Visit note: tethered underwater search vehicle

The customer is a specialist maker that sells rescue equipment through dealers to fire brigades, police divers and harbour crews. They want a remotely piloted, tethered camera vehicle that searches murky water before a diver goes in. Expect 1,500 a year.

What it must do:
- Work at 150 m, sealed to IP68, in fresh water, salt water and silt. Crews rinse it with a hose.
- Weigh no more than 6.5 kg and neither sink nor rise when left alone.
- Fit, ready to dive, in a case measuring 550 x 300 x 220 mm inside.
- Move and turn in every direction, hold its nose 80 degrees up or down, and stay steerable if weed stops one drive. Currents reach 1 m/s.
- Have about 650 W at nominal supply voltage, and search for an hour at an average of 250 W. The next dive must start within three minutes, without tools and in wet gloves.
- Give at least 3,000 lm of light. Footage leaves on a removable memory card, as evidence.
- Carry and power a claw or small sonar of 1 kg, which brings its own float.
- Survive 170 N on the tether when hauled out, and 110 N on any one handhold.

It must use their existing tether: 200 m long, 4 mm thick, signals only, with a four-pole M12 x 1 underwater plug. A lost signal must stop all drives.

Dealers do the repairs with hand tools, so wearing parts must come off singly. The target is 1,500 euros to make, tooling included over three years.

They assemble in-house and have a test tank. Around them are the usual suppliers: sheet metal, casting, plastics and rubber, machining, extrusion, composites, printing, springs, coating and circuit boards.

## Design

**What the water and the crew ask**

At 150 m the water presses with 1000 × 9.81 × 150 = 1.5 MPa. Handling adds 170 N at the tether and 110 N at a handhold. The tether carries no power, so the energy travels on board. An hour at 250 W needs 250 Wh.

**Design decisions**

1. **Two pressure hulls in line, with the battery astern.** A fixed battery would make the next dive wait for charging. A battery slung below would right the vehicle strongly and fight an 80 degree pitch. So a sealed cabin sits ahead, and a complete battery cabin slides out aft. The electronics stay shut at every change.

2. **A hull diameter of 120 mm, set by mass.** The case would take 140 mm. But the hull displaces about 4.6 litres, and (140/120)² = 1.36 would add some 1.7 litres. A neutral vehicle would then weigh over 7 kg. At 120 mm it weighs 5.76 kg with cables and displaces 5.77 litres.

3. **Twenty-four 18650 cells.** 24 × 3.6 V × 3.5 Ah = 302 Wh, six in series. They stand in two horseshoes against the tube, open at the top, so their weight lies low and their heat reaches the water.

4. **Eight slanted thrusters.** Four level ones at 45 degrees and four upright ones would give 2.8 units of thrust ahead and 4 down. Eight toed in by 30 degrees and tilted by 36 degrees give 8 × 0.70 = 5.6 ahead, 4.7 vertically and 3.2 sideways. Six thrusters could just command six motions, and would lose one with the first failure. Any seven of these eight still command all six.
   - The centre of mass lies 2.7 mm under the centre of buoyancy. The righting moment is at most 5.76 × 9.81 × 0.0027 = 0.15 N m.
   - Each thruster has a 76 mm pitching arm, so holding steep pitch takes 0.25 N from each.

5. **Flooded motors.** A shaft seal at 1.5 MPa costs friction and eventually leaks. Potted stators and plain polymer sleeves need none.
   - Each motor gives 0.16 N m at 7,000 rpm, or 117 W at the shaft. The torque that the propeller takes must be measured in the tank.
   - A thrust of 30 N puts about 1 MPa on the sleeve's flange under the shaft's collar, at 2.2 m/s. That is hard on a plain bearing, and it relies on water flowing through the slots, flutes and bell holes.
   - All eight at 150 W would draw 56 A. The controller holds them to 27 A together: 73 W each, or three at full power.

6. **Aluminium hulls.** Titanium breaks the cost target, and plastic would hold the heat in.
   - The battery tube's wall is 3.1 mm, and 1.8 mm behind the threads, the thinnest place with no spigot inside it: 1.5 × 60 / 1.8 = 50 MPa.
   - The cabin's 6 mm rear wall carries about 90 MPa with its edge clamped and 150 MPa with it free. The power plug's hole about doubles the stress in the middle, to some 120 MPa clamped but 300 MPa free, and the alloy yields near 275 MPa. So the edge's real hold must be worked out, and the wall thickened if it falls short, before a pressure test proves it.
   - The front shell is pushed aft with π × 57² × 1.5 = 15.3 kN. It bears on a full-diameter flange over 559 mm², at 27 MPa.
   - No screws hold the shell. Pumping the cabin down by 0.3 bar holds it with 300 N and tests the seals, and the bow bracket stands in front of it.

7. **One moulded bracket at each end.** A bolted metal frame needs a mount for every thruster, lamp and rod. At 1,500 a year, one PC-ABS moulding per end carries them all and serves the cost target. Four 6.35 mm rails tie the brackets to the cabin and offer M3 holes for tools.

8. **Side rods as handholds.** Each is a 9.5 mm aluminium tube. Straight rods at the grips' place, 101 mm out, would run into the ducts; straight rods outside the ducts would leave the grips beyond the brackets, open to knocks. So the rods are cranked by 26 mm. 110 N at mid-span gives 110 × 359 / 4 = 9,900 N mm on 76 mm³, or 129 MPa. A screw hole there would leave about 39 mm³ against a sideways pull, and near 250 MPa, so the middle grip screw passes beside the rod, at the cost of about 1 g of lift. The outer two pass through it 60 mm out, where a sideways pull gives 55 × 119.5 / 39 = 169 MPa. The crank's torque of 55 N × 26 mm goes into moulded sockets, not into the end screws.

9. **A battery held by plungers and a strap.** A large thread is slow in gloves and would turn the plug. Two sprung plungers snap into a groove round the battery's nose. The groove leaves 0.2 mm of play, besides the plungers' own, so a hinged plate with two cushions presses the battery forward with an estimated 17 N. Its latch shuts 20 degrees past centre.

10. **A tether anchor on the stern bracket.** The tether loops round it and two cable ties draw both strands together, to keep a haul off the plug. A buckle with closed holes would have to be threaded on before the plug is moulded, while ties close round a finished tether. A change of tether takes two new ones. Their grip must be tested, for if they slip, the haul reaches the plug.

**Bought parts and wiring**

Bought: motors, sleeves, cells, camera, encoder, LED modules, glass, sockets and plugs, depth sensor, relief valves, O-rings and fasteners.

- Ten 4.5 mm leads plug into the cabin. The stern leads run through eyes in the grips and clips on the rods.
- The memory card has its own port on top. An M12 socket below feeds accessories.
- Inside, the two supply wires are twisted, and the compass sits in the nose, far from the motors' current.
- When the handset's heartbeat stops, a timer opens the power switch after 0.22 s.

**Making**

- Centre housing, front shell, cap, dome, lamp bodies, motor bases, bells and shafts, the locks' barrels, plungers and knobs, and the weights for salt water: turned, then milled where needed, and anodised or, for the stainless plungers, shafts and weights, passivated. No casting tools, and no pores to leak.
- Battery tube: extruded with its keel and inner key, then bored and threaded.
- Brackets, grips, ducts, propellers, latch and plate: injection moulded, with draft. Slides form the brackets' side pockets. The lead clips, only 6 mm wide, are moulded without draft.
- Rails: sawn, then drilled in one jig. Side rods: bent in temper T4, flattened at the ends, then aged.
- Floats: rigid foam, foamed in a shut mould. Camera carrier: laser-cut and folded. Gap pads: die-cut.

**Assembly**

1. Build thrusters, lamps and locks; screw thrusters and lamps to the brackets.
2. Fit sockets, boards and camera to the housing. Push on the front shell with a fresh desiccant, and pump down.
3. Pass the rails through the housing's eyes and set their studs. Add bow bracket, rods with grips, and stern bracket.
4. Thread the stern leads through the grips, then fit plugs and clips.
5. Build the pack, slide it into the tube along the key, plug it, and screw on the dome.
6. Insert the battery; fit locks, latch, plate and tether, and tie its strands together. Run the thrusters in the tank, then trim.

**Service:** a propeller comes off with two screws, and a whole thruster with the two in its duct's lugs. Once the thruster is off, the propeller's and the cone's screws free the motor, and its lead slips out of the duct's slot.

**Check against the brief**

- Depth and IP68: to be tested, above all the rear wall round the plug's hole.
- Salt, silt and hose rinsing: to be tested. The sleeves' wear in silt must be measured; if it is too fast, they need a harder material, or the shaft a wider collar, since the present one covers only part of the sleeve's flange.
- Mass: met, 5.76 kg, or 5.93 kg with the weights for salt water, of 6.5 kg allowed.
- Case: to be tested with the tether plugged in. The vehicle itself fits the 550 × 300 × 220 mm: 479 mm long (506 mm with the pull ring raised), 267 mm wide, and about 189 mm high over the tether plug. The tether's loop stands free to about 243 mm, so the lid must press it down into the 31 mm left.
- Neutral trim: to be tested. About 13 g of lift is expected in fresh water. Salt water adds 144 g, and re-trimming inside the grips would mean opening them to remove about four floats and add twelve weights. That breaks the three minutes without tools, so four knurled stainless weights lie in the box, and their 6 mm M3 studs screw into the lower rails by hand: 144 / (1 − 1.025 / 8) = 165 g, for 5.93 kg in all. Each has 41 g, at 22 mm across and 13.6 mm high. Just 100 mm too far forward, they would pull the nose down with 0.144 × 9.81 × 0.1 = 0.14 N m, nearly the whole righting moment. So they go into the holes 53 mm ahead of the point midway between the brackets and 67 mm behind it, evenly round the centre of buoyancy to within about 10 mm, or 0.014 N m. Hanging 70 mm under the axis, they raise the righting moment to about 0.25 N m, and steep pitch then takes 0.4 N from each thruster. The model is trimmed for fresh water and leaves them out.
- Six motions, steep pitch and one stopped drive: to be tested; by the sums above they should hold.
- 1 m/s current: not shown. Across the tether it drags with about 0.5 × 1000 × 1.2 × 0.004 = 2.4 N a metre, so the length that the thrust can hold in the stream must be worked out, then tested.
- Power: met, 30 A × 21.6 V = 648 W nominal, for about 650 W asked. It falls as the pack empties.
- One hour at 250 W: met with new cells, 302 Wh; cold and aged packs are to be tested.
- Next dive in three minutes: no tools needed; to be timed in gloves, also with the weights for salt water.
- Light: to be tested. The LEDs are rated at 2 × 2,000 lm, but reflector and glass take a share.
- Memory card: to be tested with wet fingers. The card stands only 1 mm out of its reader, 4 mm below the port's mouth, and fingers can't pinch that. So pull tabs of 0.05 mm polyester film lie in the box, 10 mm wide and 25 mm long. With 5 mm stuck to the card's blank face, 25 − 5 − 4 = 16 mm stand out of the port. The port's plug reaches 3.5 mm down and the reader lies 5 mm down, which leaves 1.5 mm for the tab, folded beside the card, and 0.5 mm over the card itself. The tabs aren't in the model yet.
- Tool of 1 kg: mounting met. 9.8 N midway along a rail's free 155 mm gives 380 N mm on 7 mm³ at a hole, or 54 MPa of 275. The outlet gives 1 A × 21.6 V = 22 W; the customer must name the claw or sonar, to show whether that is enough.
- Existing tether: met. It plugs into a four-pole M12 × 1 socket, and the cable ties close round the strands of a finished tether.
- Stop on lost signal: to be tested on the bench.
- 170 N on the tether: to be tested. The anchor should begin to yield at about 350 N, so it must not be used to tear a snagged vehicle free.
- 110 N on a handhold: to be tested. A sideways pull brings the rod to 169 MPa at its outer screw holes, under its yield near 275 MPa, but the moulded sockets need proof too.
- Dealer repair: met for propellers and whole thrusters; at the stern, a grip is opened by its three screws to free the lead. To be tested for a motor or duct alone: a closed hole in the duct would hold the lead until its plug came off, so the lead lies in a slot, open at the duct's propeller end. The slot narrows to 3.8 mm, to keep the 4.5 mm lead off the blades. The duct's stiffness and its hold on the lead must be tested.
- Cost: not costed. Parts, assembly and tooling, spread over 4,500 vehicles, must be added up against the 1,500 euros before release. Moulded brackets, unsealed motors and a hull without casting tools serve it.

design.py (build123d, millimetres) builds the pieces and their assembly, and ends with product, the parts list, where each made piece names the folder of its shop programs. Part 1 of 4:

FILE: design.py
"""Tethered underwater search vehicle with eight vectored thrusters, 150 m, 5.7 kg.

The hull lies along y with the camera at +y. Hull pieces and brackets are drawn about their own Z axis, Y up, with Z = 0 midway between the brackets.
Turned pieces are two lists of (radius, z), outside and inside, with z rising; a third number is the radius of the arc that ends there.
"""
import functools
from bisect import bisect
from itertools import accumulate
from math import asin, atan2, copysign, cos, degrees, hypot, pi, radians, sin, sqrt, tan

from build123d import *


# ---- Hull
AXIS_HEIGHT = 82.5
HULL_R = 60
JOINT_Z, SEAM_Z, SHOULDER_Z, NOSE_WALL_Z, NOSE_Z, BEZEL_T = 10, 94, 172, 203.5, 215.5, 5
WAIST_R, CABIN_R, SKIRT_R, SEAL_R, NOSE_R = 58.5, 51.5, 54, 57, 32
WAIST_Z, WAIST_TAPER, SEAM_EDGE = (30, SEAM_Z - 2), 4, 0.4  # the flange between waist and seam takes the water's thrust on the front shell
WALL_Z, LEDGE_Z, LEDGE_R, SPIGOT_END = (25, 31), (94, 101), 42.5, 108  # thickness of the rear wall
CABIN_RECESSES, SHELL_RECESS = [(53.5, z, z + 5) for z in (WALL_Z[1], 55, LEDGE_Z[0] - 5)], (58, 110, 168)  # radius, from, to: they bring the mass down to the displacement
SHELL_STEP = (53.5, 169)  # radius and station of the face that takes the camera carrier's heat
GROOVE_W, GROOVE_DEPTH, SEAL_PLAY = 2.7, 1.6, 0.05  # for O-rings of 2 mm cord, squeezed by a fifth
CABIN_GROOVES = (98.5, 103)
SHELL_MOUTH_R, SHELL_RAMP = SEAL_R + 0.7, (SEAM_Z + 1.7, SEAM_Z + 3.7)  # the notched mouth clears the rings, and the lead-in begins behind the notches
PAD_R, PAD_W, PAD_Z, PORT_Z = 55.5, 28, (31, WAIST_Z[1] - 0.5), (45, 75)
SEAT_W, SEAT_DEPTH = 19, 0.6  # the sunk seat of each pair of motor sockets
ENTRY_D, SOCKET_D, CARD_D, POWER_D, FINE_PITCH = 10, 12, 20, 16, 1  # metric fine threads
PLUG_PILOT_D, SOCKET_PILOT_D, POWER_PILOT_L = 18, 26, 1.5  # they centre the power plug in the skirt, and its socket in the battery's nose
DIAGONALS = (45, 135, 225, 315)  # angles about the hull, from port over the top
PORTS = [*((a, z, ENTRY_D) for a in DIAGONALS for z in PORT_Z), *((a, PORT_Z[1], ENTRY_D) for a in (0, 180, 270)),
         (90, PORT_Z[0], SOCKET_D), (270, PORT_Z[0], SOCKET_D), (90, PORT_Z[1], CARD_D)]
CARD_SEAT_R, CARD_SEAT_DEPTH, CARD_FLANGE, CARD_TOP, CARD_ROOF = (10.9, 12.9), 1.2, 2.5, 10, 13.4  # face grooves for O-rings of 1.5 mm cord
LOCK_Z, LOCK_SEAT, LOCK_SPOT_D = 17.5, 59, 12.7
NOTCH_W, NOTCH_DEPTH, PAD_CORNER = 5, 1.5, 7.6
SHOULDER_NOTCH = (3.5, 2.5, 59)  # width, length, radius of its root
CABIN_VALVE_AT = (0, 27)  # in the rear wall
DRAIN_W, DRAIN_Z = 11, JOINT_Z + 1  # the notch ahead of the keel floods and drains the battery joint
AIR_HOLE_D = 3  # on top of the skirt, over the locks' groove
GLASS_R, GLASS_T, BEZEL_SCREW_R, BEZEL_POCKET = 22, 5, 27.5, 3.2
GASKET_T, GASKET_FITTED = 1, 0.8  # cushions the window under the bezel
DESICCANT, DESICCANT_Y = (30, 18, 5), 22.5  # stuck inside the nose, over the lens: it keeps window and boards free of dew in cold water

# ---- Frame
RAIL_D, RAIL_R, RAIL_ANGLE = 6.35, 65, 23.5
RAILS = [(i * RAIL_R * sin(radians(RAIL_ANGLE)), j * RAIL_R * cos(radians(RAIL_ANGLE))) for j in (1, -1) for i in (1, -1)]
EYE_Z, EYE_R, EYE_FILLET, EYE_BORE, STUD_HOLE, STUD_L = (12, 20), 4.6, 3.3, 6.5, 3.1, 8
RAIL_ENDS, RAIL_THREAD, STUD_Z = (-178, 171), 10, sum(EYE_Z) / 2
RAIL_HOLES = (-147, -115, -67, -19, STUD_Z, 53, 101, 149)  # M3: one for the stud that clocks the rail in its eye, the others for accessories
ROD_D, ROD_WALL, ROD_X, ROD_HEIGHT = 9.525, 2.1, 101, 44.5
ROD_CRANK, ROD_ANGLE, ROD_BEND_R, ROD_STRAIGHT, ROD_END, ROD_FLAT = 26.3, 45, 20, 115, 184, 13.5
ROD_SCREW_Z, ROD_DRAIN_Z, ROD_DRAIN_D = 179.5, 157.5, 2.5
EAR_R, EAR_SEAT, FLAT_W = 6, 131.3, pi * (ROD_D - ROD_WALL) / 2 + ROD_WALL
ROD_SOCKET_Z, ROD_SOCKET_WALL, ROD_SOCKET_PLAY = 175, 3, 0.15  # the socket behind each ear takes the torque of the rod's crank
GRIP_HALF, GRIP_T, GRIP_WALL, GRIP_GAP = 68, 9.9, 1.8, 0.1  # each half stops short of the rod's middle, so that the screws draw the halves onto the rod
GRIP_BACK, GRIP_NOTCH, GRIP_EAR, GRIP_EYE = 17.5, -13.5, -22.5, -17.5
GRIP_SCREWS, GRIP_SEAT, GRIP_HOLE_D, GRIP_BOSS_R = [(-60, 0), (0, -8.2), (60, 0)], 8.1, 3.1, 4.4  # the outer screws pass through the rod, and carry the grip's torque as cross pins; the middle one passes beside it
INSERT_D, INSERT_L = 4, 3
GRIP_VENT_X, GRIP_VENT_D = 56, 3  # at both ends, above and below: the grips flood and drain
FLOAT_HALF, FLOAT_PLAY = 53.5, 0.15
WEIGHT, WEIGHT_PLACES = (23, 19, 3), [(x, -1.2) for x in (-42, -17.5, 17.5, 42)]  # each half of a lower grip has room for four trim weights
LEAD_D, CLIP_Y, CLIP_REACH, CLIP_W = 4.5, 105, 8.6, 6

# ---- Brackets: a quarter of the rim as (across, up, angle at which its flow line meets the middle opening)
BRACKET_WALL, DRAFT = 2.5, 1
RIM = [(112, 0, 0), (113.5, 7, 3), (119, 15, 6), (126.5, 24, 9.5), (132, 34, 13), (133.5, 45, 16.5), (130.5, 56.5, 20),
       (121.5, 68.5, 23.5), (108, 79, 27), (92, 83, 30.5), (76, 80.5, 34), (62, 73, 38), (52, 64, 42.5)]
BOW_CROWN = [(43, 57, 49), (30, 55, 60), (15, 59, 74.5), (0, 61, 90)]
STERN_CROWN = [(43, 58, 49), (31, 58, 60.5), (16, 62.5, 75.5), (0, 64.5, 90)]
BOW_MOUTH, STERN_MOUTH = (30, 221), (63.3, 214)  # radius and station at which the skin ends
ARCH_R, ARCH_Z, COLLAR_R, COLLAR_Z = 71, 179, 60.4, 179
BOW_LAND = 219.6  # the flat round the bezel
BOW_SEAT, STERN_SEAT = 175, 182  # under the heads of the rail screws
LAMP_X, LAMP_Z, LAMP_EAR_R, LAMP_EAR_ANGLE, LAMP_EAR_T, LAMP_EAR_W = 70, 196, 19, 120, 2.5, 8
VENT_X = 102
LOBE_RIBS = [((104, 31), (122, 14), 4.5), ((88, 26), (89, -3), 4.5), ((108, 39), (131, 26), 6), ((110, 45), (123.5, 45), 8),
             ((103, 66), (118, 76), 3), ((92, 72), (99, 85), 3), ((79, 72), (77, 84), 3)]  # from, to, height
ARCH_RIBS, DOME_RIBS, RING_RIB = (75, 85), (15, 35, 55, 75, 85), (45, 206.5)  # angles in a quarter of the bow bracket; radius and station
BOSS_R, PILOT_D, BOSS_DEPTH = 3.1, 2.35, 11  # for thread-forming screws of 2.9
ANCHOR_Z, ANCHOR_TOP, ANCHOR_W, ANCHOR_EYE, ANCHOR_NECK, ANCHOR_FILLET = (175.4, 183.4), 88.5, 28, (7, 78), 4.6, 10
ANCHOR_CORES = [(0, 65.4, 2.1), (5.6, 63.6, 1.2)]  # across, up, radius: core pins in its root
DECK_W, DECK_END, BEAM_R = 24, 198, 66  # the latch rests on a deck, and the anchor stands on a beam between the upper rails
LATCH_PIVOT, PLATE_PIVOT, HOOK_PIN = (70.7, 208), (68.5, 202), (-73.5, 205)  # height, station; shut, the plate pulls under the latch's pivot, 20 degrees past centre
PIN_D, PIN_BORE, LATCH_PIN_L, PLATE_PIN_L, HOOK_PIN_L = 3, 3.3, 40, 18, 45  # solid grooved pins: the ridges hold in holes of their own size, and the plain lengths run
ARM_X, HOOK_X, HOOK_R, HOOK_JAW, LATCH_HEEL = (21, 25.5), (17.5, 22), 3.8, (3, 5.8), (3.6, 6.2)  # the jaw is straight past the latch's centre, and then a ramp
LATCH_LUG, TONGUE_W, LATCH_FLOOR, LATCH_TOP = (15.4, 19.8), 16.6, 65.2, 68.8
CATCH_SCREW_Z, CATCH_TRAVEL, CATCH_T, CATCH_W, CATCH_NOSE = 190.5, 3.5, 1.8, 11, (3, 4.8)
CATCH_BOSS_D, CATCH_BOSS_H = 4.2, 2.4  # the screw seats on it and leaves the wave washer its room
PLATE_W, PLATE_R, PLATE_T, PLATE_WINDOW, PLATE_CENTRE = 56, 72, 2.5, 19, 179
PLATE_RIB_X, PLATE_RIB_R, PLATE_RIB_CENTRE = 25.2, 76, 171.2  # a rib under each edge
CUSHION, CUSHION_X = (5.5, 28, 4.5), 22.1  # one on each side of the window; the latch draws them 1 mm toward the dome, and, less the pivots' play, they press the battery home with 17 N

# ---- Thrusters: Z is the axis, 0 at the duct's outer mouth; the lead leaves along X
TOE, TILT, LEAD_CLOCK = 30, 36, 15
MOUTH = (79.5, 54, 193)
QUADRANTS = [(1, 1), (-1, -1), (-1, 1), (1, -1)]  # two right-handed places, then two left-handed
DUCT_R, DUCT_L, THROAT_R, THROAT_Z, DUCT_PLAY = 31, 43, 28.3, -8, 0.6
POD_R, POD_Z, WEB_Z, LEAD_Z, LEAD_NECK = 13.8, (-19, -5), (-12, -10), -16.5, 3.8
DUCT_LUGS, LUG_Z, LUG_T, LUG_R = [(44, 51), (120, 58)], 168, 4.4, 4.5
GUSSET_T, GUSSET_ENDS = 3, [(-1, -38), (-14, -42.5)]  # each lug has a gusset toward either end of the duct
HUB_SCREW_R, CONE_SEAT, CONE_TIP, CONE_WASHER = 8, -2, 12, (6, 0.5)
STATOR_R, STATOR_Z, RING_R, RING_Z, BELL_Z = 10, (-35.5, -16), 12.5, (-39.5, -20), -42.5  # size 2016 motor, 9 teeth and 12 poles
TUBE_Z, SHAFT_D, SLEEVE_D, SLEEVE_FLANGE, END_PLAY = (-36, -10), 4, 5.5, 0.75, 0.1
BLADES, BLADE_PITCH, BLADE_Z, HUB_R, SPINNER_SEAT, SPINNER_TIP = 3, 48, -31, 14.1, -44.5, -55
VENT_W, VENT_DRAFT, CONE_VENT, SPINNER_VENT = 2, 3, (5.4, 6), (5.8, -49.5)  # slots in the screw pockets flood cone and spinner (reach from the axis, end)
FLOOD_D, FLUTE_R, FLUTE_ANGLES = 3, 11, (150, 210)  # flutes in the pod and holes in the bell lead the water on, past the bearings and the windings
BLADE_ROWS = [(-42, 19, 1.0), (-35, 24.3, 1.3), (-26, 26.9, 1.6), (-14, 27.6, 1.9), (0, 27.6, 2), (14, 27.6, 1.9), (26, 27.4, 1.6), (35, 26.2, 1.3), (42, 23, 1.0)]  # angle, tip radius, thickness

# ---- Battery
TUBE_ENDS, TUBE_BORE_R, DOME_Z = (-184, 6), 56.9, -188
CAP_THREAD, CAP_SEAL_R, CAP_GROOVES, CAP_SPIGOT, CAP_BORE_R, CAP_RECESS_R = 116, 58.3, (2, 6.5), 20, 53.5, 55  # the thread's core takes 0.57 a side off the extruded bore
KEY_W, KEY_R = 4, 54.9  # the rib inside the tube keeps the cells' heavy side at the keel
VALVE_AT, SPANNER_HOLES, SPANNER_HOLE = (0, -32), [(32, 0), (-32, 0)], (4, 2.5)  # in the cap's face: relief valve, and holes for a pin spanner (diameter, depth)
KEEL_W, KEEL_R, KEEL_SLOT, KEEL_PITCH = 11, 63.5, (12, 4), 19
LOCK_GROOVE_R, POWER_SOCKET_D, CAP_WALL_Z = 50, 24, (12.5, 18.5)
RING_STATION, RING_WIRE, RING_BOW, RING_CORNER, RING_LEG, RING_GAP = -254.3, 2.5, 16, 5, 9, 0.2
CELL_D, CELL_L, CELL_SHOULDER, CELL_RING_R, CELL_STEP, CELLS = 18.4, 65, 63.8, 46.2, 24, 12  # two horseshoes of twelve along the cooled wall, open at the top to right the vehicle
HEAT_PAD_T, HEAT_PAD_W, CELL_WASHER = 2, 25, (8.8, 4.5, 0.25)  # the pads are squeezed by a quarter between cells and tube
HOLDER_R, HOLDER_T, HOLDER_RIM, HOLDER_CUP, HOLDER_FOOT, HOLDER_HOLE_R = 56.7, 1.6, 1.4, 8, 2.6, 22
STRIP_T, STRIP_W, TAB_R, TAB_W, CELL_PLAY = 0.38, 12, 25, 10, 0.34
BOOT_R, BOOT_T, MAIN_WIRE_D, TAP_WIRE_D, TAP_FUSE = (22.5, 34.5), 0.4, 4, 1.2, (2.4, 7)  # a shrunk boot covers each tab, with its joints and its tap's fuse
PILLARS, PILLAR_R, PILLAR_L = [(0, 37.5), polar(32.5, 198), polar(32.5, 342)], 3.1, (CELL_L + CELL_PLAY) / 2 + STRIP_T
MODULE_L, TIE_ROD_L, NUT_T = 2 * (PILLAR_L + HOLDER_T + HOLDER_FOOT), 160, 2.4
PACK_ENDS = (TUBE_ENDS[0] + CAP_SPIGOT, TUBE_ENDS[1] - CAP_SPIGOT)  # the pack's hard rims lie on the dome, and 1 mm from the cap
FOAM_R, FOAM_T = (49.5, 54.5), 5  # the ring lies on the cap, which is screwed on first
GUARD_R, GUARD_HOLE_D = 42, 22  # protection board, on the pack's rear face
BUNDLE_AT, BUNDLE_R, BUNDLE_TIES = (0, -3.5), 4.35, (-122, -100, -58)  # the wires in the pack's middle, from the board

# ---- Boards and camera
BOARD_R, BOARD_T, POST_R, POST_L, STANDOFF_L = 51, 1.6, 46, 20, 20
POSTS = [(POST_R * cos(radians(a)), POST_R * sin(radians(a))) for a in DIAGONALS]
DRIVER_Z = LEDGE_Z[1] + POST_L
CONTROL_Z = DRIVER_Z + BOARD_T + STANDOFF_L
CARRIER_Z = CONTROL_Z + BOARD_T + POST_L
CARRIER_T, CARRIER_BEND, CARRIER_H, CARRIER_TOP, CARRIER_HALF, CARRIER_R = 1.52, 1.6, 17, 23, 37, 56.3
GAP_PAD_T, GAP_PAD_W, GAP_PAD_ARC, CHIP_PAD_T, CHIP_GAP = 4, 6, 72, 1.5, 1.2  # both pads are squeezed by a fifth
CAMERA_SCREWS, ENCODER_SCREWS, RIBBON_SLOT_Y = [(-11, 0), (11, 0)], [(-11, -20), (11, 20)], 29
COMPASS_Y, COMPASS_R, COMPASS_LIFT, COMPASS_SCREWS = -28.5, 12, 8, [(-8.5, 0), (8.5, 0)]  # in the nose, far from the motors' current
COMPASS_POSTS = [(x, COMPASS_Y + y) for x, y in COMPASS_SCREWS]
COMPASS_SOCKETS = ((0, -6.5), (-16, -35))  # on its own board, and on the control board
MOTOR_PAD = (37.5, 10)  # the driver board's motor plugs: out from the middle, and to each side
SUPPLY_AT, SUPPLY_PITCH, SUPPLY_PLUG, SUPPLY_COIL_R = (0, 9.5), 7.2, 22, 24  # XT60, its height when mated, and the slack in its wires
RIBBON_AT, FEED_AT, VIDEO_AT = (25, 32.5), ((-35, 22), (0, -10)), (0, -24)  # flat cable between the boards; the feed's socket on each of them; flat cable to the encoder
HARNESS_R, HARNESS_ANGLES = 43, {"port lamp": 0, "starboard lamp": 180, "tether": 110, "card": 78, "accessory": 286, "depth": 254}  # sockets under the control board
GUARD_PLUGS, GUARD_FUSE, GUARD_TAPS = {"cells": (22, -22), "socket": (-22, -22)}, (0, -16.8), (27, 8)  # protection board: two XT60, the fuse holder, and the socket for cell taps and thermistor
VOLTS, MOTOR_AMPS, THRUST_AMPS, FEED_AMPS = 21.6, 7, 27, 3  # one motor, all eight together, and the control board with lamps and accessory


def outline(points, plane=Plane.XY):
    """A face bounded by lines and arcs; a positive radius turns left."""
    edges = []
    for a, b in zip(points[-1:] + points, points):
        start, end = Vector(a[:2]), Vector(b[:2])
        chord = end - start
        if len(b) == 3:
            rise = copysign(abs(b[2]) - sqrt(max(b[2] ** 2 - chord.length ** 2 / 4, 0)), b[2])
            edges.append(Edge.make_three_point_arc(start, (start + end) / 2 + Vector(chord.Y, -chord.X).normalized() * rise, end))
        elif chord.length > 1e-6:
            edges.append(Edge.make_line(start, end))
    face = Face(Wire(edges))
    return plane * (face if face.normal_at().Z > 0 else -face)


def backward(points):
    """The same run of lines and arcs, from its other end."""
    return [(*p[:2], *(-r for r in after[2:])) for p, after in zip(points, points[1:] + [()])][::-1]


def section(outside, inside=None):
    """Half the section of a turned piece."""
    return outline(outside + backward(inside or [(0, outside[0][1]), (0, outside[-1][1])]), Plane.XZ)


def symmetric(half):
    """An outline and its mirror image about the second axis."""
    return half + backward([(-p[0], p[1], *(-r for r in p[2:])) for p in half])


def peg(x, y, radius, start, end, draft=DRAFT):
    """A round boss or core pin along Z that has its radius at start and grows toward end by the draft."""
    length = abs(end - start)
    plane = Plane((x, y, start), x_dir=(1, 0, 0), z_dir=(0, 0, end - start))
    return Solid.make_cone(radius, radius + length * tan(radians(draft)), length, plane) if draft else Solid.make_cylinder(radius, length, plane)


def wedge(x0, x1, y0, y1, start, end, draft=DRAFT):
    """A rib or block along Z that has its sizes at start and grows toward end by the draft."""
    grow = abs(end - start) * tan(radians(draft))
    return Solid.make_loft([Wire.make_polygon([(x0 - g, y0 - g, z), (x1 + g, y0 - g, z), (x1 + g, y1 + g, z), (x0 - g, y1 + g, z)]) for g, z in ((0, start), (grow, end))], True)


def across(points, x0, x1):
    """An outline in (Y, Z), drawn out along X."""
    return Solid.extrude(outline(points, Plane.YZ.offset(x0)), (x1 - x0, 0, 0))


def cross_pin(y, z, radius, x0, x1):
    """A cylinder along X."""
    return Solid.make_cylinder(radius, abs(x1 - x0), Plane((min(x0, x1), y, z), z_dir=(1, 0, 0)))


def polar(radius, angle):
    return radius * cos(radians(angle)), radius * sin(radians(angle))


def port(angle, z, radius=PAD_R):
    """A plane on the hull's side that looks outward, its X along the hull."""
    return Plane((*polar(radius, angle), z), x_dir=(0, 0, 1), z_dir=(*polar(1, angle), 0))


def thruster(i, j):
    """A thruster's plane in its bracket."""
    axis = Vector(-i * sin(radians(TOE)) * cos(radians(TILT)), j * sin(radians(TILT)), cos(radians(TOE)) * cos(radians(TILT)))
    lead = (axis * axis.Z - Vector(0, 0, 1)).rotate(Axis((0, 0, 0), axis), i * j * LEAD_CLOCK)
    return Plane((i * MOUTH[0], j * MOUTH[1], MOUTH[2]), x_dir=lead, z_dir=axis)


# ======== Brackets
def ease(t):
    t = min(max(t, 0), 1)
    return t * t * (3 - 2 * t)


def rim_station(y):
    """The rim's line seen from the side: a bow between two straight flanks."""
    return 194 - 13 * (y / 45) ** 2 if abs(y) < 45 else 181 - 0.72 * (abs(y) - 45)


def face_station(x, y, bow):
    """The crown of the skin: a wing that sweeps back to the four lobes and, at the bow, blends into the dome over the hull's nose."""
    wing = 219.5 - 12 * (abs(x) / 105) ** 1.3 - 36 * (abs(y) / 73.5) ** 2.8 - (13 if bow else 8) * (hypot(1, y / 22) - 1) * (1 - ease((abs(x) - 30) / 55))
    out = hypot(x, y) - BOW_MOUTH[0]
    dome = BOW_MOUTH[1] - 0.3 * out - out ** 2 / 60
    return max(wing, dome) + max(12 - abs(wing - dome), 0) ** 3 / 864 if bow else wing


@functools.cache
def flow_lines(bow, rows=20):
    """Points of the skin, on lines that run from the rim, over its rolled edge, to the middle opening."""
    def doubled(ring):
        return [p for a, b, c, d in zip(ring[-1:] + ring, ring, ring[1:] + ring[:1], ring[2:] + ring[:2]) for p in (b, (b + c) * (9 / 16) - (a + d) / 16)]

    quarter = [(x, y, (a + 90 * k / 16) / 2) for k, (x, y, a) in enumerate(RIM + BOW_CROWN)] if bow else RIM + STERN_CROWN
    half = quarter + [(-x, y, 180 - a) for x, y, a in quarter[-2::-1]]
    whole = half + [(x, -y, -a) for x, y, a in half[-2:0:-1]]
    radius, top = BOW_MOUTH if bow else STERN_MOUTH
    rim = doubled([Vector(x, y) for x, y, _ in whole])
    roots = [p.normalized() * radius for p in doubled([Vector(polar(1, a)) for *_, a in whole])]
    lines = []
    for k in range(len(rim) // 4 + 1):
        edge, root, along = rim[k], roots[k], (rim[k + 1] - rim[k - 1]).normalized()
        knee = edge + Vector(-along.Y, along.X) * min(0.4 * (edge - root).length, 20)
        plan = [edge * (1 - t) ** 2 + knee * (2 * t * (1 - t)) + root * t * t for t in ((n / 120) ** 2 for n in range(121))]
        run = [0, *accumulate((b - a).length for a, b in zip(plan, plan[1:]))]
        roll, foot, flare = 6.5 + 4 * (1 - ease((edge.X - 20) / 40)), rim_station(edge.Y) - 3, min(run[-1], 14)
        high = [foot + (face_station(p.X, p.Y, bow) - foot) * (sqrt(1 - 0.99 * (1 - min(s / roll, 1)) ** 2) - 0.1) / 0.9 for p, s in zip(plan, run)]
        line = [Vector(p.X, p.Y, z + (top - high[-1]) * max(0, 1 - (run[-1] - s) / flare) ** (1 + flare / 8)) for p, z, s in zip(plan, high, run)]
        run = [0, *accumulate((b - a).length for a, b in zip(line, line[1:]))]
        steps = [run[-1] * ease(t) + t * (1 - t) * (24 * (1 - t) - (55 if bow else 26) * t) for t in (n / rows for n in range(rows))]
        lines.append([line[n] + (line[n + 1] - line[n]) * ((s - run[n]) / (run[n + 1] - run[n])) for s in steps for n in [bisect(run, s) - 1]] + line[-1:])
    lines += [[Vector(-p.X, p.Y, p.Z) for p in line] for line in lines[-2::-1]]
    return lines + [[Vector(p.X, -p.Y, p.Z) for p in line] for line in lines[-2:0:-1]]


def skin(bow, wall=0):
    """The bracket's lofted body, or with a wall the room inside it; both run on straight behind the rim."""
    net = flow_lines(bow)
    count, last = len(net), len(net[0]) - 1

    def sunk(k, n):
        return net[k][n] - (net[(k + 1) % count][n] - net[k - 1][n]).cross(net[k][min(n + 1, last)] - net[k][max(n - 1, 0)]).normalized() * wall

    def ring(points):
        return Edge.make_spline(points, periodic=True, parameters=list(range(count + 1)))

    rows = [[sunk(k, n) for k in range(count)] for n in range(last + 1)]
    rings = [ring(row) for row in rows]
    back = ring([Vector(p.X, p.Y, 140 - wall) for p in rows[0]])
    faces = [*Shell.make_loft([Wire([r]) for r in rings]).faces(), Face.make_surface_from_curves(back, rings[0]), Face(Wire([back]))]
    front = ring([Vector(0.7 * p.X, 0.7 * p.Y, net[0][-1].Z - 2 * wall) for p in rows[-1]]) if wall else rings[-1]
    faces += [Face.make_surface_from_curves(rings[-1], front)] if wall else []
    return Solid(Shell([*faces, Face(Wire([front]))])).fix()


def behind_rim(bow):
    """All that lies behind the bracket's rim."""
    z, half = (SHOULDER_Z, 42) if bow else (COLLAR_Z, 33)
    with BuildPart() as space:
        add(across([(-130, 90), (130, 90), (130, rim_station(130)), (45, rim_station(45)), (-45, rim_station(45), 80), (-130, rim_station(130))], -180, 180))
        extrude(outline(symmetric([(half + 24, 100), (half + 24, z - 20), (half, z)]), Plane.XZ), amount=130, both=True)
    return space.part


def rib(bow, start, end, height=4.5):
    """A rib under the skin, between two points of the plan."""
    a, b = Vector(start), Vector(end)
    side = Vector(a.Y - b.Y, b.X - a.X).normalized()
    feet = [Vector(p.X, p.Y, face_station(p.X, p.Y, bow) - BRACKET_WALL - height) for p in (a, (a + b) / 2, b)]
    up = Vector(0, 0, 24)
    return Solid.make_loft([Wire.make_polygon([p - side * 0.6, p + side * 0.6, p + side + up, p - side + up]) for p in feet])


def corner_features(bow):
    """What both brackets have at each lobe: (bosses, ear, socket and ribs), (openings and holes)."""
    ear_x, y = ROD_X + ROD_CRANK + ROD_WALL, ROD_HEIGHT
    back, half = ear_x - 2 * ROD_WALL - ROD_SOCKET_PLAY, FLAT_W / 2 + ROD_SOCKET_PLAY
    inside = [peg(*lug, BOSS_R, LUG_Z, 215, 0.6) for lug in DUCT_LUGS]
    inside += [across([(y - EAR_R, ROD_SCREW_Z), (y + EAR_R, ROD_SCREW_Z, EAR_R), (y + EAR_R + 1, 205), (y - EAR_R - 20, 205)], ear_x - 1, 140) - wedge(0, ear_x - 0.7, 0, 60, 206, 170),
               wedge(back - ROD_SOCKET_WALL, EAR_SEAT - 0.6, y - half - ROD_SOCKET_WALL, y + half + ROD_SOCKET_WALL, ROD_SOCKET_Z, 205, 0.6)
               - wedge(back + 0.1, ear_x - 0.5, y - half + 0.6, y + half - 0.6, ROD_END, 206, -0.6),
               wedge(DUCT_LUGS[1][0] + 1, back - 1, y, DUCT_LUGS[1][1], ROD_SOCKET_Z + 0.5, 205, 0.6)]  # the last ties the socket to the duct's boss
    inside += [rib(bow, *row) for row in LOBE_RIBS]
    holes = [peg(*lug, PILOT_D / 2, LUG_Z - 1, LUG_Z + BOSS_DEPTH, -DRAFT) for lug in DUCT_LUGS]
    holes += [thruster(1, 1) * peg(0, 0, DUCT_R + DUCT_PLAY, -DUCT_L - 10, 40, 0), wedge(back, ear_x - 0.05, y - half, y + half, ROD_END + 0.3, 170, 0.6),
              cross_pin(y, ROD_SCREW_Z, 2.2, ear_x - 1, 140), cross_pin(y, ROD_SCREW_Z, 4.2, EAR_SEAT, 140)]
    return inside, holes


def quadrant():
    """A bracket's skin is symmetric about both its middle planes; this is the room of one quarter."""
    return Solid.make_box(250, 250, 300)


def hollow(bow, features):
    """The room under and behind a quarter of the skin, less what stands in it."""
    room = (skin(bow, BRACKET_WALL) & Pos(-4, -4) * quadrant()) + behind_rim(bow)
    if bow:
        room += peg(0, 0, ARCH_R - 0.2 - BRACKET_WALL, ARCH_Z - BRACKET_WALL, 150, 2)
    return room.cut(*features)


def lamp_ears():
    return [polar(LAMP_EAR_R, s * LAMP_EAR_ANGLE) for s in (1, -1)]


@functools.cache
def bow_quarter():
    inside, holes = corner_features(True)
    rail, rail_end, well_z = RAILS[0], RAIL_ENDS[1], LAMP_Z + LAMP_BEZEL[0][-1][1] + 0.2
    inside.append(peg(*rail, 4.7, rail_end - 3, ARCH_Z - 1))
    holes += [peg(*rail, RAIL_D / 2 + 0.1, rail_end, rail_end - 4, 3), peg(*rail, 1.7, rail_end - 1, BOW_SEAT + 1, 0), peg(*rail, 3.1, BOW_SEAT, ARCH_Z + 15)]
    for angle in ARCH_RIBS:  # they bear on the front shell's shoulder
        inside.append(Rot(0, 0, angle) * wedge(56.2, ARCH_R - 1, -0.7, 0.7, SHOULDER_Z, 200, 0.6))
    inside += [rib(True, polar(NOSE_R + 1.5, angle), polar(54, angle), 3.5) for angle in DOME_RIBS]
    inside.append(peg(0, 0, RING_RIB[0] + 0.6, RING_RIB[1], 225) - peg(0, 0, RING_RIB[0] - 0.6, RING_RIB[1], 225, -DRAFT))
    x, y = lamp_ears()[0]
    inside += [peg(LAMP_X, 0, 14.2, well_z, 218, 18), peg(LAMP_X + x, y, BOSS_R, LAMP_Z, 218, 0.6)]
    holes += [peg(LAMP_X, 0, 11.2, well_z - 1, 220, 24), peg(LAMP_X + x, y, PILOT_D / 2, LAMP_Z - 1, LAMP_Z + BOSS_DEPTH, -DRAFT)]
    vent = [(-8, 1, -16), (-8, -1, 1), (2, -7.5, -16), (4, -6.5, 1.2), (4, 6.5, -16), (2, 7.5, 1.2)]
    holes.append(Solid.make_loft([(Pos(VENT_X, 0, z) * outline([tuple(size * v for v in p) for p in vent])).outer_wire() for z, size in ((198, 0.85), (212, 1.05))], True))
    with BuildPart(mode=Mode.PRIVATE) as bracket:
        add(skin(True))
        add(peg(0, 0, ARCH_R - 0.3, ARCH_Z, 160, 2))  # the arches that carry the rails
        add(quadrant(), mode=Mode.INTERSECT)
        add(hollow(True, inside), mode=Mode.SUBTRACT)
        revolve(section([(NOSE_R + 0.2, 212), (NOSE_R + 0.35, BOW_LAND), (40, BOW_LAND), (40, 225)]), Axis.Z, mode=Mode.SUBTRACT)  # the hull's nose passes here
        add(holes, mode=Mode.SUBTRACT)
    return bracket.part


def make_bow_bracket():
    with BuildPart() as bracket:
        add(bow_quarter())
        mirror(about=Plane.XZ)
        mirror(about=Plane.YZ)
    return bracket.part


def anchor_outline():
    """The tether's anchor with its two eyes, on the beam that joins the upper rails."""
    (eye_x, eye_y), half, crown = ANCHOR_EYE, ANCHOR_W / 2, 21
    eye_r, beam_y = eye_x - ANCHOR_NECK, sqrt(BEAM_R ** 2 - ANCHOR_NECK ** 2)
    horn = eye_x + eye_r
    with BuildSketch(mode=Mode.PRIVATE) as anchor:
        add(outline(symmetric([polar(COLLAR_R - 1, 90 - RAIL_ANGLE), polar(BEAM_R, 90 - RAIL_ANGLE), (ANCHOR_NECK, beam_y, BEAM_R), (ANCHOR_NECK, eye_y), (horn, eye_y, -eye_r),
                               (horn - 1, eye_y - eye_r), (half, eye_y - eye_r, (half - horn + 1) / 2), (half, ANCHOR_TOP - crown + sqrt(crown ** 2 - half ** 2)), (0, ANCHOR_TOP, crown)])))
        fillet(anchor.vertices().filter_by(lambda v: abs(v.Y - beam_y) < 0.1), ANCHOR_FILLET)
        fillet(anchor.vertices().filter_by(lambda v: v.Y > eye_y + 1 and abs(v.X) > 1), 5.5)
        fillet(anchor.vertices().filter_by(lambda v: abs(abs(v.X) - horn) < 0.1), 1.5)
    return anchor.face()


@functools.cache
def stern_half():
    inside, holes = corner_features(False)
    rail, rail_end, end, (lug_x, lug_y) = RAILS[0], -RAIL_ENDS[0], STERN_MOUTH[1], DUCT_LUGS[0]
    inside.append(peg(0, 0, COLLAR_R + 2.2, COLLAR_Z, end + 1, 0.6))  # the collar that guides the battery
    inside.append(Rot(0, 0, degrees(atan2(lug_y, lug_x))) * wedge(COLLAR_R + 1, hypot(lug_x, lug_y), -2.4, 2.4, COLLAR_Z + 0.5, end))  # web to the nearest boss
    eye_y, pocket = ANCHOR_EYE[1], CATCH_NOSE[1] / 2 + 0.5
    (latch_y, latch_z), (hook_y, hook_z) = LATCH_PIVOT, HOOK_PIN
    with BuildPart(mode=Mode.PRIVATE) as bracket:
        add(skin(False) & quadrant())
        add(hollow(False, inside), mode=Mode.SUBTRACT)
        add([peg(*rail, 4.7, COLLAR_Z, z, -DRAFT) for z in (rail_end - 3, STERN_SEAT + 2)])
        add(holes, mode=Mode.SUBTRACT)
        mirror(about=Plane.XZ)
        add([*[Solid.extrude_taper(Pos(0, 0, COLLAR_Z) * anchor_outline(), (0, 0, z - COLLAR_Z), DRAFT) for z in ANCHOR_Z],
             wedge(-DECK_W / 2, DECK_W / 2, 59, LATCH_FLOOR, ANCHOR_Z[1] - 1, DECK_END, -0.6),  # the latch rests on the deck
             wedge(-2, 2, 59, LATCH_FLOOR - 0.3, DECK_END - 1, end - 1, -0.6),  # and, open, its heel on this rib
             wedge(-TONGUE_W / 2 + 1, TONGUE_W / 2 - 1, -KEEL_R - 2.9, -60, end - 0.5, COLLAR_Z, 0.6),  # the tongue under the keel
             wedge(KEEL_W / 2 + 0.8, TONGUE_W / 2 + 1, hook_y - 3.6, -60, hook_z + 4, COLLAR_Z, 0.6),
             across([(58, COLLAR_Z), (LATCH_FLOOR - 0.8, COLLAR_Z), (LATCH_FLOOR - 0.4, latch_z), (58, latch_z)], 0, 30) & wedge(LATCH_LUG[0] + 0.1, LATCH_LUG[1] - 0.1, 55, 70, latch_z - 1, COLLAR_Z - 1),  # a rib ties each lug to the beam
             across([(58, latch_z - 4.2), (latch_y, latch_z - 4), (latch_y, latch_z + 4, 4), (58, latch_z + 5.5)], *LATCH_LUG)])
        add([peg(0, 0, COLLAR_R, 170, end + 1, 0.6), wedge(-KEEL_W / 2 - 0.2, KEEL_W / 2 + 0.2, -KEEL_R - 0.3, -55, 170, end + 1, 0.6),
             *[hole for x, y in RAILS[::2] for hole in (peg(x, y, RAIL_D / 2 + 0.1, rail_end, rail_end - 4, 3), peg(x, y, 1.7, rail_end - 1, STERN_SEAT + 1, 0), peg(x, y, 3, STERN_SEAT, end + 1, 0.5))],
             cross_pin(*LATCH_PIVOT, PIN_BORE / 2, -21, 21), cross_pin(*HOOK_PIN, PIN_D / 2, -12, 12),
             wedge(-pocket, pocket, LATCH_TOP - 0.4, LATCH_TOP + CATCH_T + 0.4, ANCHOR_Z[1] - CATCH_NOSE[0], ANCHOR_Z[1] + 1),  # the catch's pocket
             wedge(1.2, 7.5, eye_y + 4.2, ANCHOR_TOP - 3.2, COLLAR_Z + 1, ANCHOR_Z[1] + 1),  # the anchor's head, neck and root are cored
             wedge(-0.9, 0.9, eye_y - 5.5, eye_y + 2.5, COLLAR_Z + 0.4, ANCHOR_Z[1] + 1),
             *[peg(*pin, ANCHOR_Z[1] - 2.5, ANCHOR_Z[0] - 1) for pin in ANCHOR_CORES]], mode=Mode.SUBTRACT)
        split(bisect_by=Plane.YZ)
    return bracket.part


def make_stern_bracket():
    with BuildPart() as bracket:
        add(stern_half())
        mirror(about=Plane.YZ)
    return bracket.part


# ======== Battery retainer: the plate hangs on the latch and hooks over the pin in the tongue. Raising the latch lifts it off that pin; then it swings up
def make_latch():
    (y, z), (high, back) = LATCH_PIVOT, LATCH_HEEL
    front, wing, neck, guide = ANCHOR_Z[1] + 1, ARM_X[0] - 0.3, LATCH_LUG[0] - 0.3, CATCH_W / 2 + 0.25
    with BuildPart() as latch:
        with BuildSketch(Plane.XZ.offset(-LATCH_FLOOR)) as plan:
            Polygon(*symmetric([(9, front), (neck, front + 7), (wing, front + 7), (wing, PLATE_PIVOT[1] - 2), (neck - 0.2, PLATE_PIVOT[1] - 2), (neck - 0.2, z - 1)]), align=None)
            fillet(plan.vertices().filter_by(lambda v: abs(v.X) > neck + 1), 1.5)
        extrude(amount=LATCH_FLOOR - LATCH_TOP, taper=DRAFT)
        add(across([(LATCH_FLOOR, PLATE_PIVOT[1] - 3.4), (y + high - 3.5, PLATE_PIVOT[1] - 3.2), (y + high - 1.5, PLATE_PIVOT[1] - 1.2, 2.1), (y + high, z + 2), (y + high - 1, z + back - 0.05), (y + high - 2, z + back),
                    (y - 1.5, z + 3.5), (LATCH_FLOOR, z, 3.8)], -neck, neck))  # the barrel's heel stops it upright
        add([across([(LATCH_TOP - 1, front + 0.5), (LATCH_TOP + 1.5, front + 0.5), (LATCH_TOP + 1.5, z - 9), (LATCH_TOP - 1, z - 9)], i * guide, i * (guide + 1.5)) for i in (1, -1)])
        add(Plane.XZ * wedge(-guide - 0.1, guide + 0.1, z - 9.9, PLATE_PIVOT[1] - 0.4, -LATCH_TOP, -y - high - 1), mode=Mode.SUBTRACT)  # the catch slides back into this
        add([cross_pin(y, z, PIN_D / 2, -neck, neck), *[cross_pin(*PLATE_PIVOT, PIN_D / 2, i * (ARM_X[1] - PLATE_PIN_L), i * neck) for i in (1, -1)]], mode=Mode.SUBTRACT)
        with Locations(Plane((0, LATCH_TOP, CATCH_SCREW_Z), z_dir=(0, 1, 0))):
            Cylinder(CATCH_BOSS_D / 2, 2 * CATCH_BOSS_H)
            Hole(0.9)
    return latch.part


def make_catch():
    """Lies on the latch, its nose toward -X; the screw stands at the origin."""
    shoulder, tail, half = ANCHOR_Z[1] + 0.5 - CATCH_SCREW_Z, 7, CATCH_W / 2
    with BuildPart() as catch:
        with BuildSketch():
            with Locations((shoulder, 0)):
                Rectangle(*CATCH_NOSE, align=(Align.MAX, Align.CENTER))
                Rectangle(tail - shoulder, CATCH_W, align=(Align.MIN, Align.CENTER))
            with Locations((-CATCH_TRAVEL / 2, 0)):
                SlotCenterToCenter(CATCH_TRAVEL - 0.4, CATCH_BOSS_D + 0.4, mode=Mode.SUBTRACT)
        extrude(amount=CATCH_T)
        add(wedge(tail - 2.4, tail, -half, half, CATCH_T, CATCH_T + 2.4, -5))  # thumb ridge
    return catch.part


PLATE_EDGE = STERN_MOUTH[1] + 1.5
PLATE_RIMS = [sqrt(r ** 2 - (PLATE_EDGE - PLATE_CENTRE) ** 2) for r in (PLATE_R + PLATE_T, PLATE_R)]


def make_pressure_plate():
    (y, z), (hook_y, hook_z), gap = PLATE_PIVOT, HOOK_PIN, PIN_BORE / 2
    edge, outer, rims = PLATE_EDGE, PLATE_R + PLATE_T, PLATE_RIMS
    arm = [(y - HOOK_R, z), (y + HOOK_R, z, HOOK_R), (56.5, edge + 5, 19), (56.5, edge + 1), (62, edge - 2.5)]
    straight, tip = (hook_y - reach for reach in HOOK_JAW)
    hook = [(tip, hook_z - HOOK_R), (hook_y, hook_z - HOOK_R), (hook_y + HOOK_R, hook_z, HOOK_R), (hook_y + 5.4, edge), (hook_y + 13, edge), (hook_y + 23, edge + 11.5), (hook_y + 1, edge + 3.5),
            (straight, hook_z + gap + 3), (hook_y - 1, hook_z + gap + 1.5), (hook_y + gap, hook_z + 1.5, -3), (hook_y + gap, hook_z), (hook_y, hook_z - gap, -gap), (straight, hook_z - gap), (tip, hook_z - HOOK_R + 0.8)]
    with BuildPart() as plate:
        revolve(section([(rims[0], edge), (0, PLATE_CENTRE + outer, outer)], [(rims[1], edge), (0, PLATE_CENTRE + PLATE_R, PLATE_R)]), Axis.Z)
        ribs = Solid.revolve(section([(rims[1] + 1.5, edge), (0, PLATE_CENTRE + PLATE_R + 1, PLATE_R + 1)],
                                     [(sqrt(PLATE_RIB_R ** 2 - (edge - PLATE_RIB_CENTRE) ** 2), edge), (0, PLATE_RIB_CENTRE + PLATE_RIB_R, PLATE_RIB_R)]), 360, Axis.Z)
        add(ribs - wedge(-PLATE_RIB_X + 0.3, PLATE_RIB_X - 0.3, -80, 80, 255, edge - 1))
        add(wedge(-PLATE_W / 2, PLATE_W / 2, -80, 80, edge - 1, 255, -DRAFT), mode=Mode.INTERSECT)
        with BuildSketch(Plane.XY.offset(edge)):
            with Locations((0, -7)):
                SlotCenterToCenter(14, 2 * PLATE_WINDOW, rotation=90)  # the pull ring hangs in this window
        extrude(amount=50, mode=Mode.SUBTRACT)
        for i in (1, -1):
            add(across(arm, *(i * x for x in ARM_X)))
            add(across(hook, -30, 30) & wedge(*sorted((i * (HOOK_X[0] - 0.3), i * HOOK_X[1])), -80, -40, hook_z - 5, edge + 20, -DRAFT))
        add([wedge(-x, x, y0, y1, edge, 180, 0.6) for x, y0, y1 in ((ARM_X[0], 50, 80), (HOOK_X[0], -80, -50))], mode=Mode.SUBTRACT)  # draft between the arms and between the hooks
        add(cross_pin(y, z, gap, -30, 30), mode=Mode.SUBTRACT)
    return plate.part


def make_cushion():
    """Stuck under the plate, whose centre is the origin; drawn at its free thickness."""
    width, length, thickness = CUSHION
    with BuildPart() as cushion:
        Sphere(PLATE_R, rotation=(90, 0, 0))
        Sphere(PLATE_R - thickness, rotation=(90, 0, 0), mode=Mode.SUBTRACT)
        Box(width, length, 2 * PLATE_R, align=(Align.CENTER, Align.CENTER, Align.MIN), mode=Mode.INTERSECT)
    return cushion.part


# ======== Rails, rods and grips
def make_rail():
    with BuildPart() as bar:
        add(peg(0, 0, RAIL_D / 2, *RAIL_ENDS, 0))
        for end in (Plane.XY.offset(RAIL_ENDS[0]).reverse(), Plane.XY.offset(RAIL_ENDS[1])):
            add(end * tapped(3, 0.5, RAIL_THREAD), mode=Mode.SUBTRACT)
        with Locations(*[Plane((0, 0, z), z_dir=(0, 1, 0)) for z in RAIL_HOLES]):
            Hole(1.5)
    return bar.part


def tapped(d, pitch, depth):
    """A blind tapped hole below Z = 0, drilled four pitches deeper."""
    core, floor = (d - pitch) / 2, -depth - 4 * pitch
    return Solid.revolve(section([(0, floor - 0.6 * core), (core, floor), (core, -depth), (d / 2, -depth), (d / 2, 0)]), 360, Axis.Z)


ROD_SLANT = (ROD_CRANK - 2 * ROD_BEND_R * (1 - cos(radians(ROD_ANGLE)))) / sin(radians(ROD_ANGLE))
ROD_TAIL = ROD_END - ROD_STRAIGHT - 2 * ROD_BEND_R * sin(radians(ROD_ANGLE)) - ROD_SLANT * cos(radians(ROD_ANGLE))


def make_side_rod():
    """A tube along Y, cranked toward +X, with both ends pressed flat."""
    knee = ROD_STRAIGHT + ROD_BEND_R * tan(radians(ROD_ANGLE / 2))
    flat = ROD_END - ROD_FLAT
    half = [(0, knee), (ROD_CRANK, knee + ROD_CRANK / tan(radians(ROD_ANGLE))), (ROD_CRANK, flat - 1.2 * ROD_D)]
    with BuildPart() as rod:
        with BuildLine() as path:
            FilletPolyline(*[(x, -y) for x, y in half[::-1]], *half, radius=ROD_BEND_R)
        with BuildSketch(Plane((ROD_CRANK, -half[-1][1], 0), x_dir=(1, 0, 0), z_dir=(0, 1, 0))):
            Circle(ROD_D / 2)
            Circle(ROD_D / 2 - ROD_WALL, mode=Mode.SUBTRACT)
        sweep(path=path.wire())
        for s in (1, -1):
            neck = Plane((ROD_CRANK, s * half[-1][1], 0), x_dir=(1, 0, 0), z_dir=(0, s, 0))
            h = FLAT_W / 2 - ROD_WALL
            pressed = outline([(ROD_WALL, -h, ROD_WALL), (ROD_WALL, h), (-ROD_WALL, h, ROD_WALL), (-ROD_WALL, -h)], neck.offset(1.2 * ROD_D))
            loft([outline([(*polar(ROD_D / 2, a), ROD_D / 2) for a in (-20, 20, 160, 200)], neck), pressed], ruled=True)
            extrude(pressed, amount=ROD_FLAT)
        add([cross_pin(s * ROD_SCREW_Z, 0, 2, ROD_CRANK - 5, ROD_CRANK + 5) for s in (1, -1)], mode=Mode.SUBTRACT)  # M4
        add([cross_pin(y, 0, GRIP_HOLE_D / 2, -ROD_D, ROD_D) for y, beside in GRIP_SCREWS if not beside], mode=Mode.SUBTRACT)
        add([peg(ROD_CRANK, s * ROD_DRAIN_Z, ROD_DRAIN_D / 2, -ROD_D, ROD_D, 0) for s in (1, -1)], mode=Mode.SUBTRACT)  # the tube floods and drains
    return rod.part

def grip_body(wall):
    """Half a grip above its parting, or the room in it; X runs along the rod."""
    low, top, back = -1 if wall else 0, GRIP_T - wall, GRIP_BACK - wall
    with BuildPart(mode=Mode.PRIVATE) as body:
        with BuildSketch(Plane.XY.offset(low)) as plan:
            Polygon(*symmetric([(46 + wall / 2, GRIP_NOTCH + wall), (53 + wall / 2, GRIP_EAR + wall), (GRIP_HALF - wall, GRIP_EAR + wall), (GRIP_HALF - wall, back + 5)]), align=None)
            fillet(plan.vertices().filter_by(lambda v: abs(v.X) < 60), 4)
        extrude(amount=top - low, taper=1.5)
        fillet(body.edges().group_by(Axis.Z)[-1], 2.4 - wall)
        add(across([(back + 0.03, -1), (back - 0.03, 1), (back - top + 1, top + 0.01, top - 0.98), (back - top + 1, top + 2), (back + 9, top + 2), (back + 9, -1)], -80, 80), mode=Mode.SUBTRACT)
    return body.part


INSERT_Z = ROD_D / 2 - GRIP_GAP


def grip_vents(radius):
    return [Plane.XZ * peg(s * GRIP_VENT_X, -GRIP_GAP, radius, -25, 25, 0) for s in (1, -1)]


def grip_half(inner):
    top = GRIP_T - GRIP_WALL / 2
    with BuildPart() as grip:
        add(grip_body(0))
        add(grip_body(GRIP_WALL).cut(*[peg(x, y, GRIP_BOSS_R, -1.5 if y else 3.2, top) for x, y in GRIP_SCREWS]), mode=Mode.SUBTRACT)  # the outer bosses are the rod's saddles
        add([peg(x, y, 3.3, -GRIP_GAP, 1, 0) for x, y in GRIP_SCREWS if y])  # the middle ones meet beside the rod
        add([cross_pin(0, -GRIP_GAP, ROD_D / 2, -70, 70), cross_pin(GRIP_EYE, -GRIP_GAP, LEAD_D / 2 + 0.35, -70, 70), *grip_vents(GRIP_VENT_D / 2)], mode=Mode.SUBTRACT)
        for x, y in GRIP_SCREWS:
            pocket = peg(x, y, 3, GRIP_SEAT, GRIP_T + 1) if inner else peg(x, y, INSERT_D / 2 - 0.02, 0, INSERT_Z + INSERT_L, 0)
            way_in = [peg(x, y, INSERT_D / 2 + 0.2, -1, INSERT_Z, 0)] if y and not inner else []  # the middle insert passes freely down its boss
            add([pocket, peg(x, y, GRIP_HOLE_D / 2, -1, GRIP_T - 1.2, 0), *way_in], mode=Mode.SUBTRACT)
    return grip.part


def make_grip_outer():
    return grip_half(False)


def make_grip_inner():
    return grip_half(True)


def make_float():
    """Rigid closed-cell foam of 0.24 g/cm3; it fills half a grip between the vents"""
    wall = GRIP_WALL + FLOAT_PLAY
    with BuildPart() as block:
        add(grip_body(wall))
        add(wedge(-FLOAT_HALF, FLOAT_HALF, GRIP_NOTCH + wall + 0.1, GRIP_BACK, 0, GRIP_T, -1.5), mode=Mode.INTERSECT)
        add([cross_pin(0, -GRIP_GAP, ROD_D / 2, -70, 70), *[peg(x, y, GRIP_BOSS_R + FLOAT_PLAY, 0, GRIP_T) for x, y in GRIP_SCREWS if y]], mode=Mode.SUBTRACT)
    return block.part


def make_trim_weight():
    with BuildPart() as weight:
        with BuildSketch():
            RectangleRounded(*WEIGHT[:2], 2)
        extrude(amount=-WEIGHT[2])
    return weight.part


def make_lead_clip():
    with BuildPart() as clip:
        with BuildSketch():
            Circle(ROD_D / 2 + 1.3)
            with Locations((CLIP_REACH, 0)):
                RectangleRounded(LEAD_D + 2.6, LEAD_D + 2.8, 1.5)
                Circle(LEAD_D / 2 + 0.05, mode=Mode.SUBTRACT)
                Rectangle(6, LEAD_D - 0.8, align=(Align.MIN, Align.CENTER), mode=Mode.SUBTRACT)
            Circle(ROD_D / 2 - 0.12, mode=Mode.SUBTRACT)
            Rectangle(9, ROD_D - 1.3, align=(Align.MAX, Align.CENTER), mode=Mode.SUBTRACT)
            with Locations((-3.4, 0)):
                Rectangle(9, 14, align=(Align.MAX, Align.CENTER), mode=Mode.SUBTRACT)
        extrude(amount=CLIP_W / 2, both=True)
    return clip.part


# ======== Thruster
def duct_lugs():
    """Each lug's plane in the duct: on the face that meets the bracket's boss, X toward the duct's axis; and the distance to that axis."""
    frame = thruster(1, 1)
    centre = frame.origin + frame.z_dir * ((LUG_Z - MOUTH[2]) / frame.z_dir.Z)
    spots = [Vector(x, y, LUG_Z) for x, y in DUCT_LUGS]
    return [(Plane(frame.location.inverse() * Plane(p, x_dir=centre - p, z_dir=(0, 0, 1)).location), (centre - p).length) for p in spots]


def gusset(plane, end):
    """A web that leaves one flank of a lug, leaning away from the screw, and runs out in the duct's wall at the station end."""
    up = end > plane.origin.Z
    side, z = copysign(1, plane.y_dir.Z) * (1 if up else -1), 0.1 - LUG_T if up else -0.1
    flank = [plane.from_local_coords((x / 4, side * (LUG_R - 0.2 - GUSSET_T / 2), z)) for x in range(100)]
    root = next(p for p in flank if hypot(p.X, p.Y) < DUCT_R - 1.6)
    tip, half = Vector(root.X, root.Y, end), plane.y_dir * (GUSSET_T / 2)
    slim = Vector(half.X, half.Y) * (1 - abs(end - root.Z) / 80)
    return Solid.make_loft([Wire.make_polygon([a - h, b - h, b + h, a + h]) for a, b, h in ((flank[2], root + plane.x_dir, half), (tip, tip + Vector(plane.x_dir.X, plane.x_dir.Y), slim))], True)


HUB_SCREWS = [(0, HUB_SCREW_R), (0, -HUB_SCREW_R)]
BELL_HOLES = [(HUB_SCREW_R, 0), (-HUB_SCREW_R, 0)]
POD_FLUTES = [polar(FLUTE_R, angle) for angle in FLUTE_ANGLES]


def pocket_vents(base, seat, reach, end):
    """A slot through the inner wall of each screw pocket, which runs on past the screw's seat to the piece's base."""
    return [wedge(-VENT_W / 2, VENT_W / 2, -reach, reach, seat, z, draft) for z, draft in ((end, -VENT_DRAFT), (base, 0))]


@functools.cache
def make_duct_right():
    low, high = POD_Z
    bore = [(THROAT_R + 0.6, -DUCT_L), (THROAT_R, THROAT_Z), (DUCT_R - 1.5, 0, -30)]
    channel = LEAD_D / 2 + 0.15
    with BuildPart() as duct:
        revolve(section([(DUCT_R - 0.3, -DUCT_L), (DUCT_R, LEAD_Z), (DUCT_R - 0.2, 0)]), Axis.Z)
        for (plane, reach), ends in zip(duct_lugs(), GUSSET_ENDS):
            extrude(outline([(0, LUG_R), (0, -LUG_R, LUG_R), (reach, -LUG_R), (reach, LUG_R)], plane), amount=-LUG_T)
            add([gusset(plane, end) for end in ends])
        revolve(section(bore), Axis.Z, mode=Mode.SUBTRACT)
        revolve(section([(POD_R, low), (POD_R + 0.15, THROAT_Z), (POD_R - 0.1, high)]), Axis.Z)
        add([Rot(0, 0, a) * wedge(POD_R - 1, THROAT_R + 1.4, -0.9, 0.9, THROAT_Z, z, -4) for a in (120, 240) for z in (high, THROAT_Z - 5)])
        add(across([(-channel - 1.3, low), (channel + 1.3, low), (channel + 1.5, THROAT_Z), (-channel - 1.5, THROAT_Z, channel + 1.7)], POD_R - 1.5, THROAT_R + 1.2))  # the wide strut carries the lead
        add(peg(0, 0, 11.4, WEB_Z[0], low - 1), mode=Mode.SUBTRACT)
        add(peg(0, 0, 11.6, WEB_Z[1], high + 1).cut(*[wedge(-2.8, 2.8, *sorted((s * 5.4, s * 13)), high + 2, WEB_Z[1] - 1) for s in (1, -1)]), mode=Mode.SUBTRACT)
        add(across([(-channel - 0.15, low - 1), (channel + 0.15, low - 1), (channel, THROAT_Z - 1), (-channel, THROAT_Z - 1, channel)], 10, THROAT_R + 1)
            & peg(0, 0, THROAT_R - 0.05, THROAT_Z + 3, low - 2, 0.6).cut(peg(0, 0, POD_R, WEB_Z[0] - 1, high)), mode=Mode.SUBTRACT)
        add([peg(0, 0, 5.1, low, high, 0), cross_pin(0, LEAD_Z, channel - 0.05, THROAT_R - 1, DUCT_R + 1), *[peg(x, y, 1.4, WEB_Z[0] - 1, high + 1, 0) for x, y in HUB_SCREWS]], mode=Mode.SUBTRACT)
        add(wedge(THROAT_R - 1, DUCT_R + 1, -LEAD_NECK / 2, LEAD_NECK / 2, LEAD_Z, -DUCT_L - 1, 0.6), mode=Mode.SUBTRACT)  # the lead slips out at the propeller's end; the slot is narrower than the lead, to keep it off the blades
        add([peg(x, y, FLOOD_D / 2, WEB_Z[1], low - 1) for x, y in POD_FLUTES], mode=Mode.SUBTRACT)
        add([plane * peg(0, 0, 1.6, 0.5, -LUG_T - 0.5, 0) for plane, _ in duct_lugs()], mode=Mode.SUBTRACT)
    return duct.part


def make_duct_left():
    return mirror(make_duct_right(), Plane.XZ)


def make_pod_cone():
    base = POD_Z[1]
    with BuildPart() as cone:
        revolve(section([(POD_R - 0.1, base), (1.2, CONE_TIP, 24), (0, CONE_TIP)]), Axis.Z)
        room = Solid.revolve(section([(POD_R - 1.8, base), (0.7, CONE_TIP - 1.7, 22.4), (0, CONE_TIP - 1.7)]), 360, Axis.Z)
        add(room.cut(*[wedge(-4.5, 4.5, *sorted((s * 3.6, s * 15)), base - 1, CONE_TIP) for s in (1, -1)]), mode=Mode.SUBTRACT)
        add(peg(0, 0, 4.6, CONE_SEAT - 1.5, base - 1), mode=Mode.SUBTRACT)  # room for the shaft's collar
        for x, y in HUB_SCREWS:
            add([peg(x, y, 1.4, base - 1, CONE_TIP, 0), peg(x, y, CONE_WASHER[0] / 2 + 0.15, CONE_SEAT, CONE_TIP)], mode=Mode.SUBTRACT)
        add(pocket_vents(base, CONE_SEAT, *CONE_VENT), mode=Mode.SUBTRACT)
    return cone.part


def blade_section(angle, inner, outer, below, above):
    """A radial rectangle that rides on the blade's helix."""
    z = BLADE_Z + BLADE_PITCH * angle / 360
    return Wire.make_polygon([(*polar(r, angle), z + h) for r, h in ((inner, below), (outer, below), (outer, above), (inner, above))])


def at_each_blade(solid):
    return [Rot(0, 0, 60 + 360 * k / BLADES) * solid for k in range(BLADES)]


def blade_shadow(inner, outer):
    """The room between a blade and the hub's mouth."""
    return Solid.make_loft([blade_section(angle, inner, outer, 0, 30) for angle in range(-45, 46, 9)])


@functools.cache
def make_propeller_right():
    mouth, slope = POD_Z[0] - 0.6, tan(radians(DRAFT))
    blade = Solid.make_loft([blade_section(angle, POD_R - 0.7, tip, -t / 2, t / 2) for angle, tip, t in BLADE_ROWS])
    with BuildPart() as propeller:
        revolve(section([(0, SPINNER_TIP), (1.5, SPINNER_TIP), (HUB_R, BELL_Z + 1, 17), (HUB_R + (mouth - BELL_Z - 1) * slope, mouth)]), Axis.Z)
        add(at_each_blade(blade_shadow(POD_R - 1, POD_R + 2) - Rot(0, 0, 180) * peg(0, 0, HUB_R + 0.1, BELL_Z + 1, 10, -DRAFT)), mode=Mode.SUBTRACT)  # behind the blades the draft runs the other way
        add(at_each_blade(blade))
        add(peg(0, 0, RING_R + 0.05, BELL_Z, mouth + 1, 0.9), mode=Mode.SUBTRACT)  # the hub slips over the rotor
        room = Solid.revolve(section([(0, SPINNER_TIP + 1.7), (1.2, SPINNER_TIP + 1.7), (RING_R - 1, BELL_Z, 14.4)]), 360, Axis.Z)
        add(room.cut(*[wedge(-3.7, 3.7, *sorted((s * 4.2, s * 15)), BELL_Z + 1, SPINNER_TIP) for s in (1, -1)]), mode=Mode.SUBTRACT)
        for x, y in HUB_SCREWS:
            add([peg(x, y, 1.4, BELL_Z + 1, SPINNER_TIP, 0), peg(x, y, 2.5, SPINNER_SEAT, SPINNER_TIP)], mode=Mode.SUBTRACT)
        add(pocket_vents(BELL_Z, SPINNER_SEAT, *SPINNER_VENT), mode=Mode.SUBTRACT)
    return propeller.part


def make_propeller_left():
    return mirror(make_propeller_right(), Plane.XZ)


def turned(profile, *holes):
    with BuildPart() as piece:
        revolve(section(*profile), Axis.Z)
        if holes:
            add(holes, mode=Mode.SUBTRACT)
    return piece.part


def bush(outer, inner, start, end, edge=0.3):
    """The profile of a ring or disc with broken edges."""
    return ([(outer - edge, start), (outer, start + edge), (outer, end - edge), (outer - edge, end)],
            [(inner + edge, start), (inner, start + edge), (inner, end - edge), (inner + edge, end)] if inner else None)


def recess(radius, root, start, end):
    """A square groove in a profile."""
    return [(radius, start), (root, start), (root, end), (radius, end)]
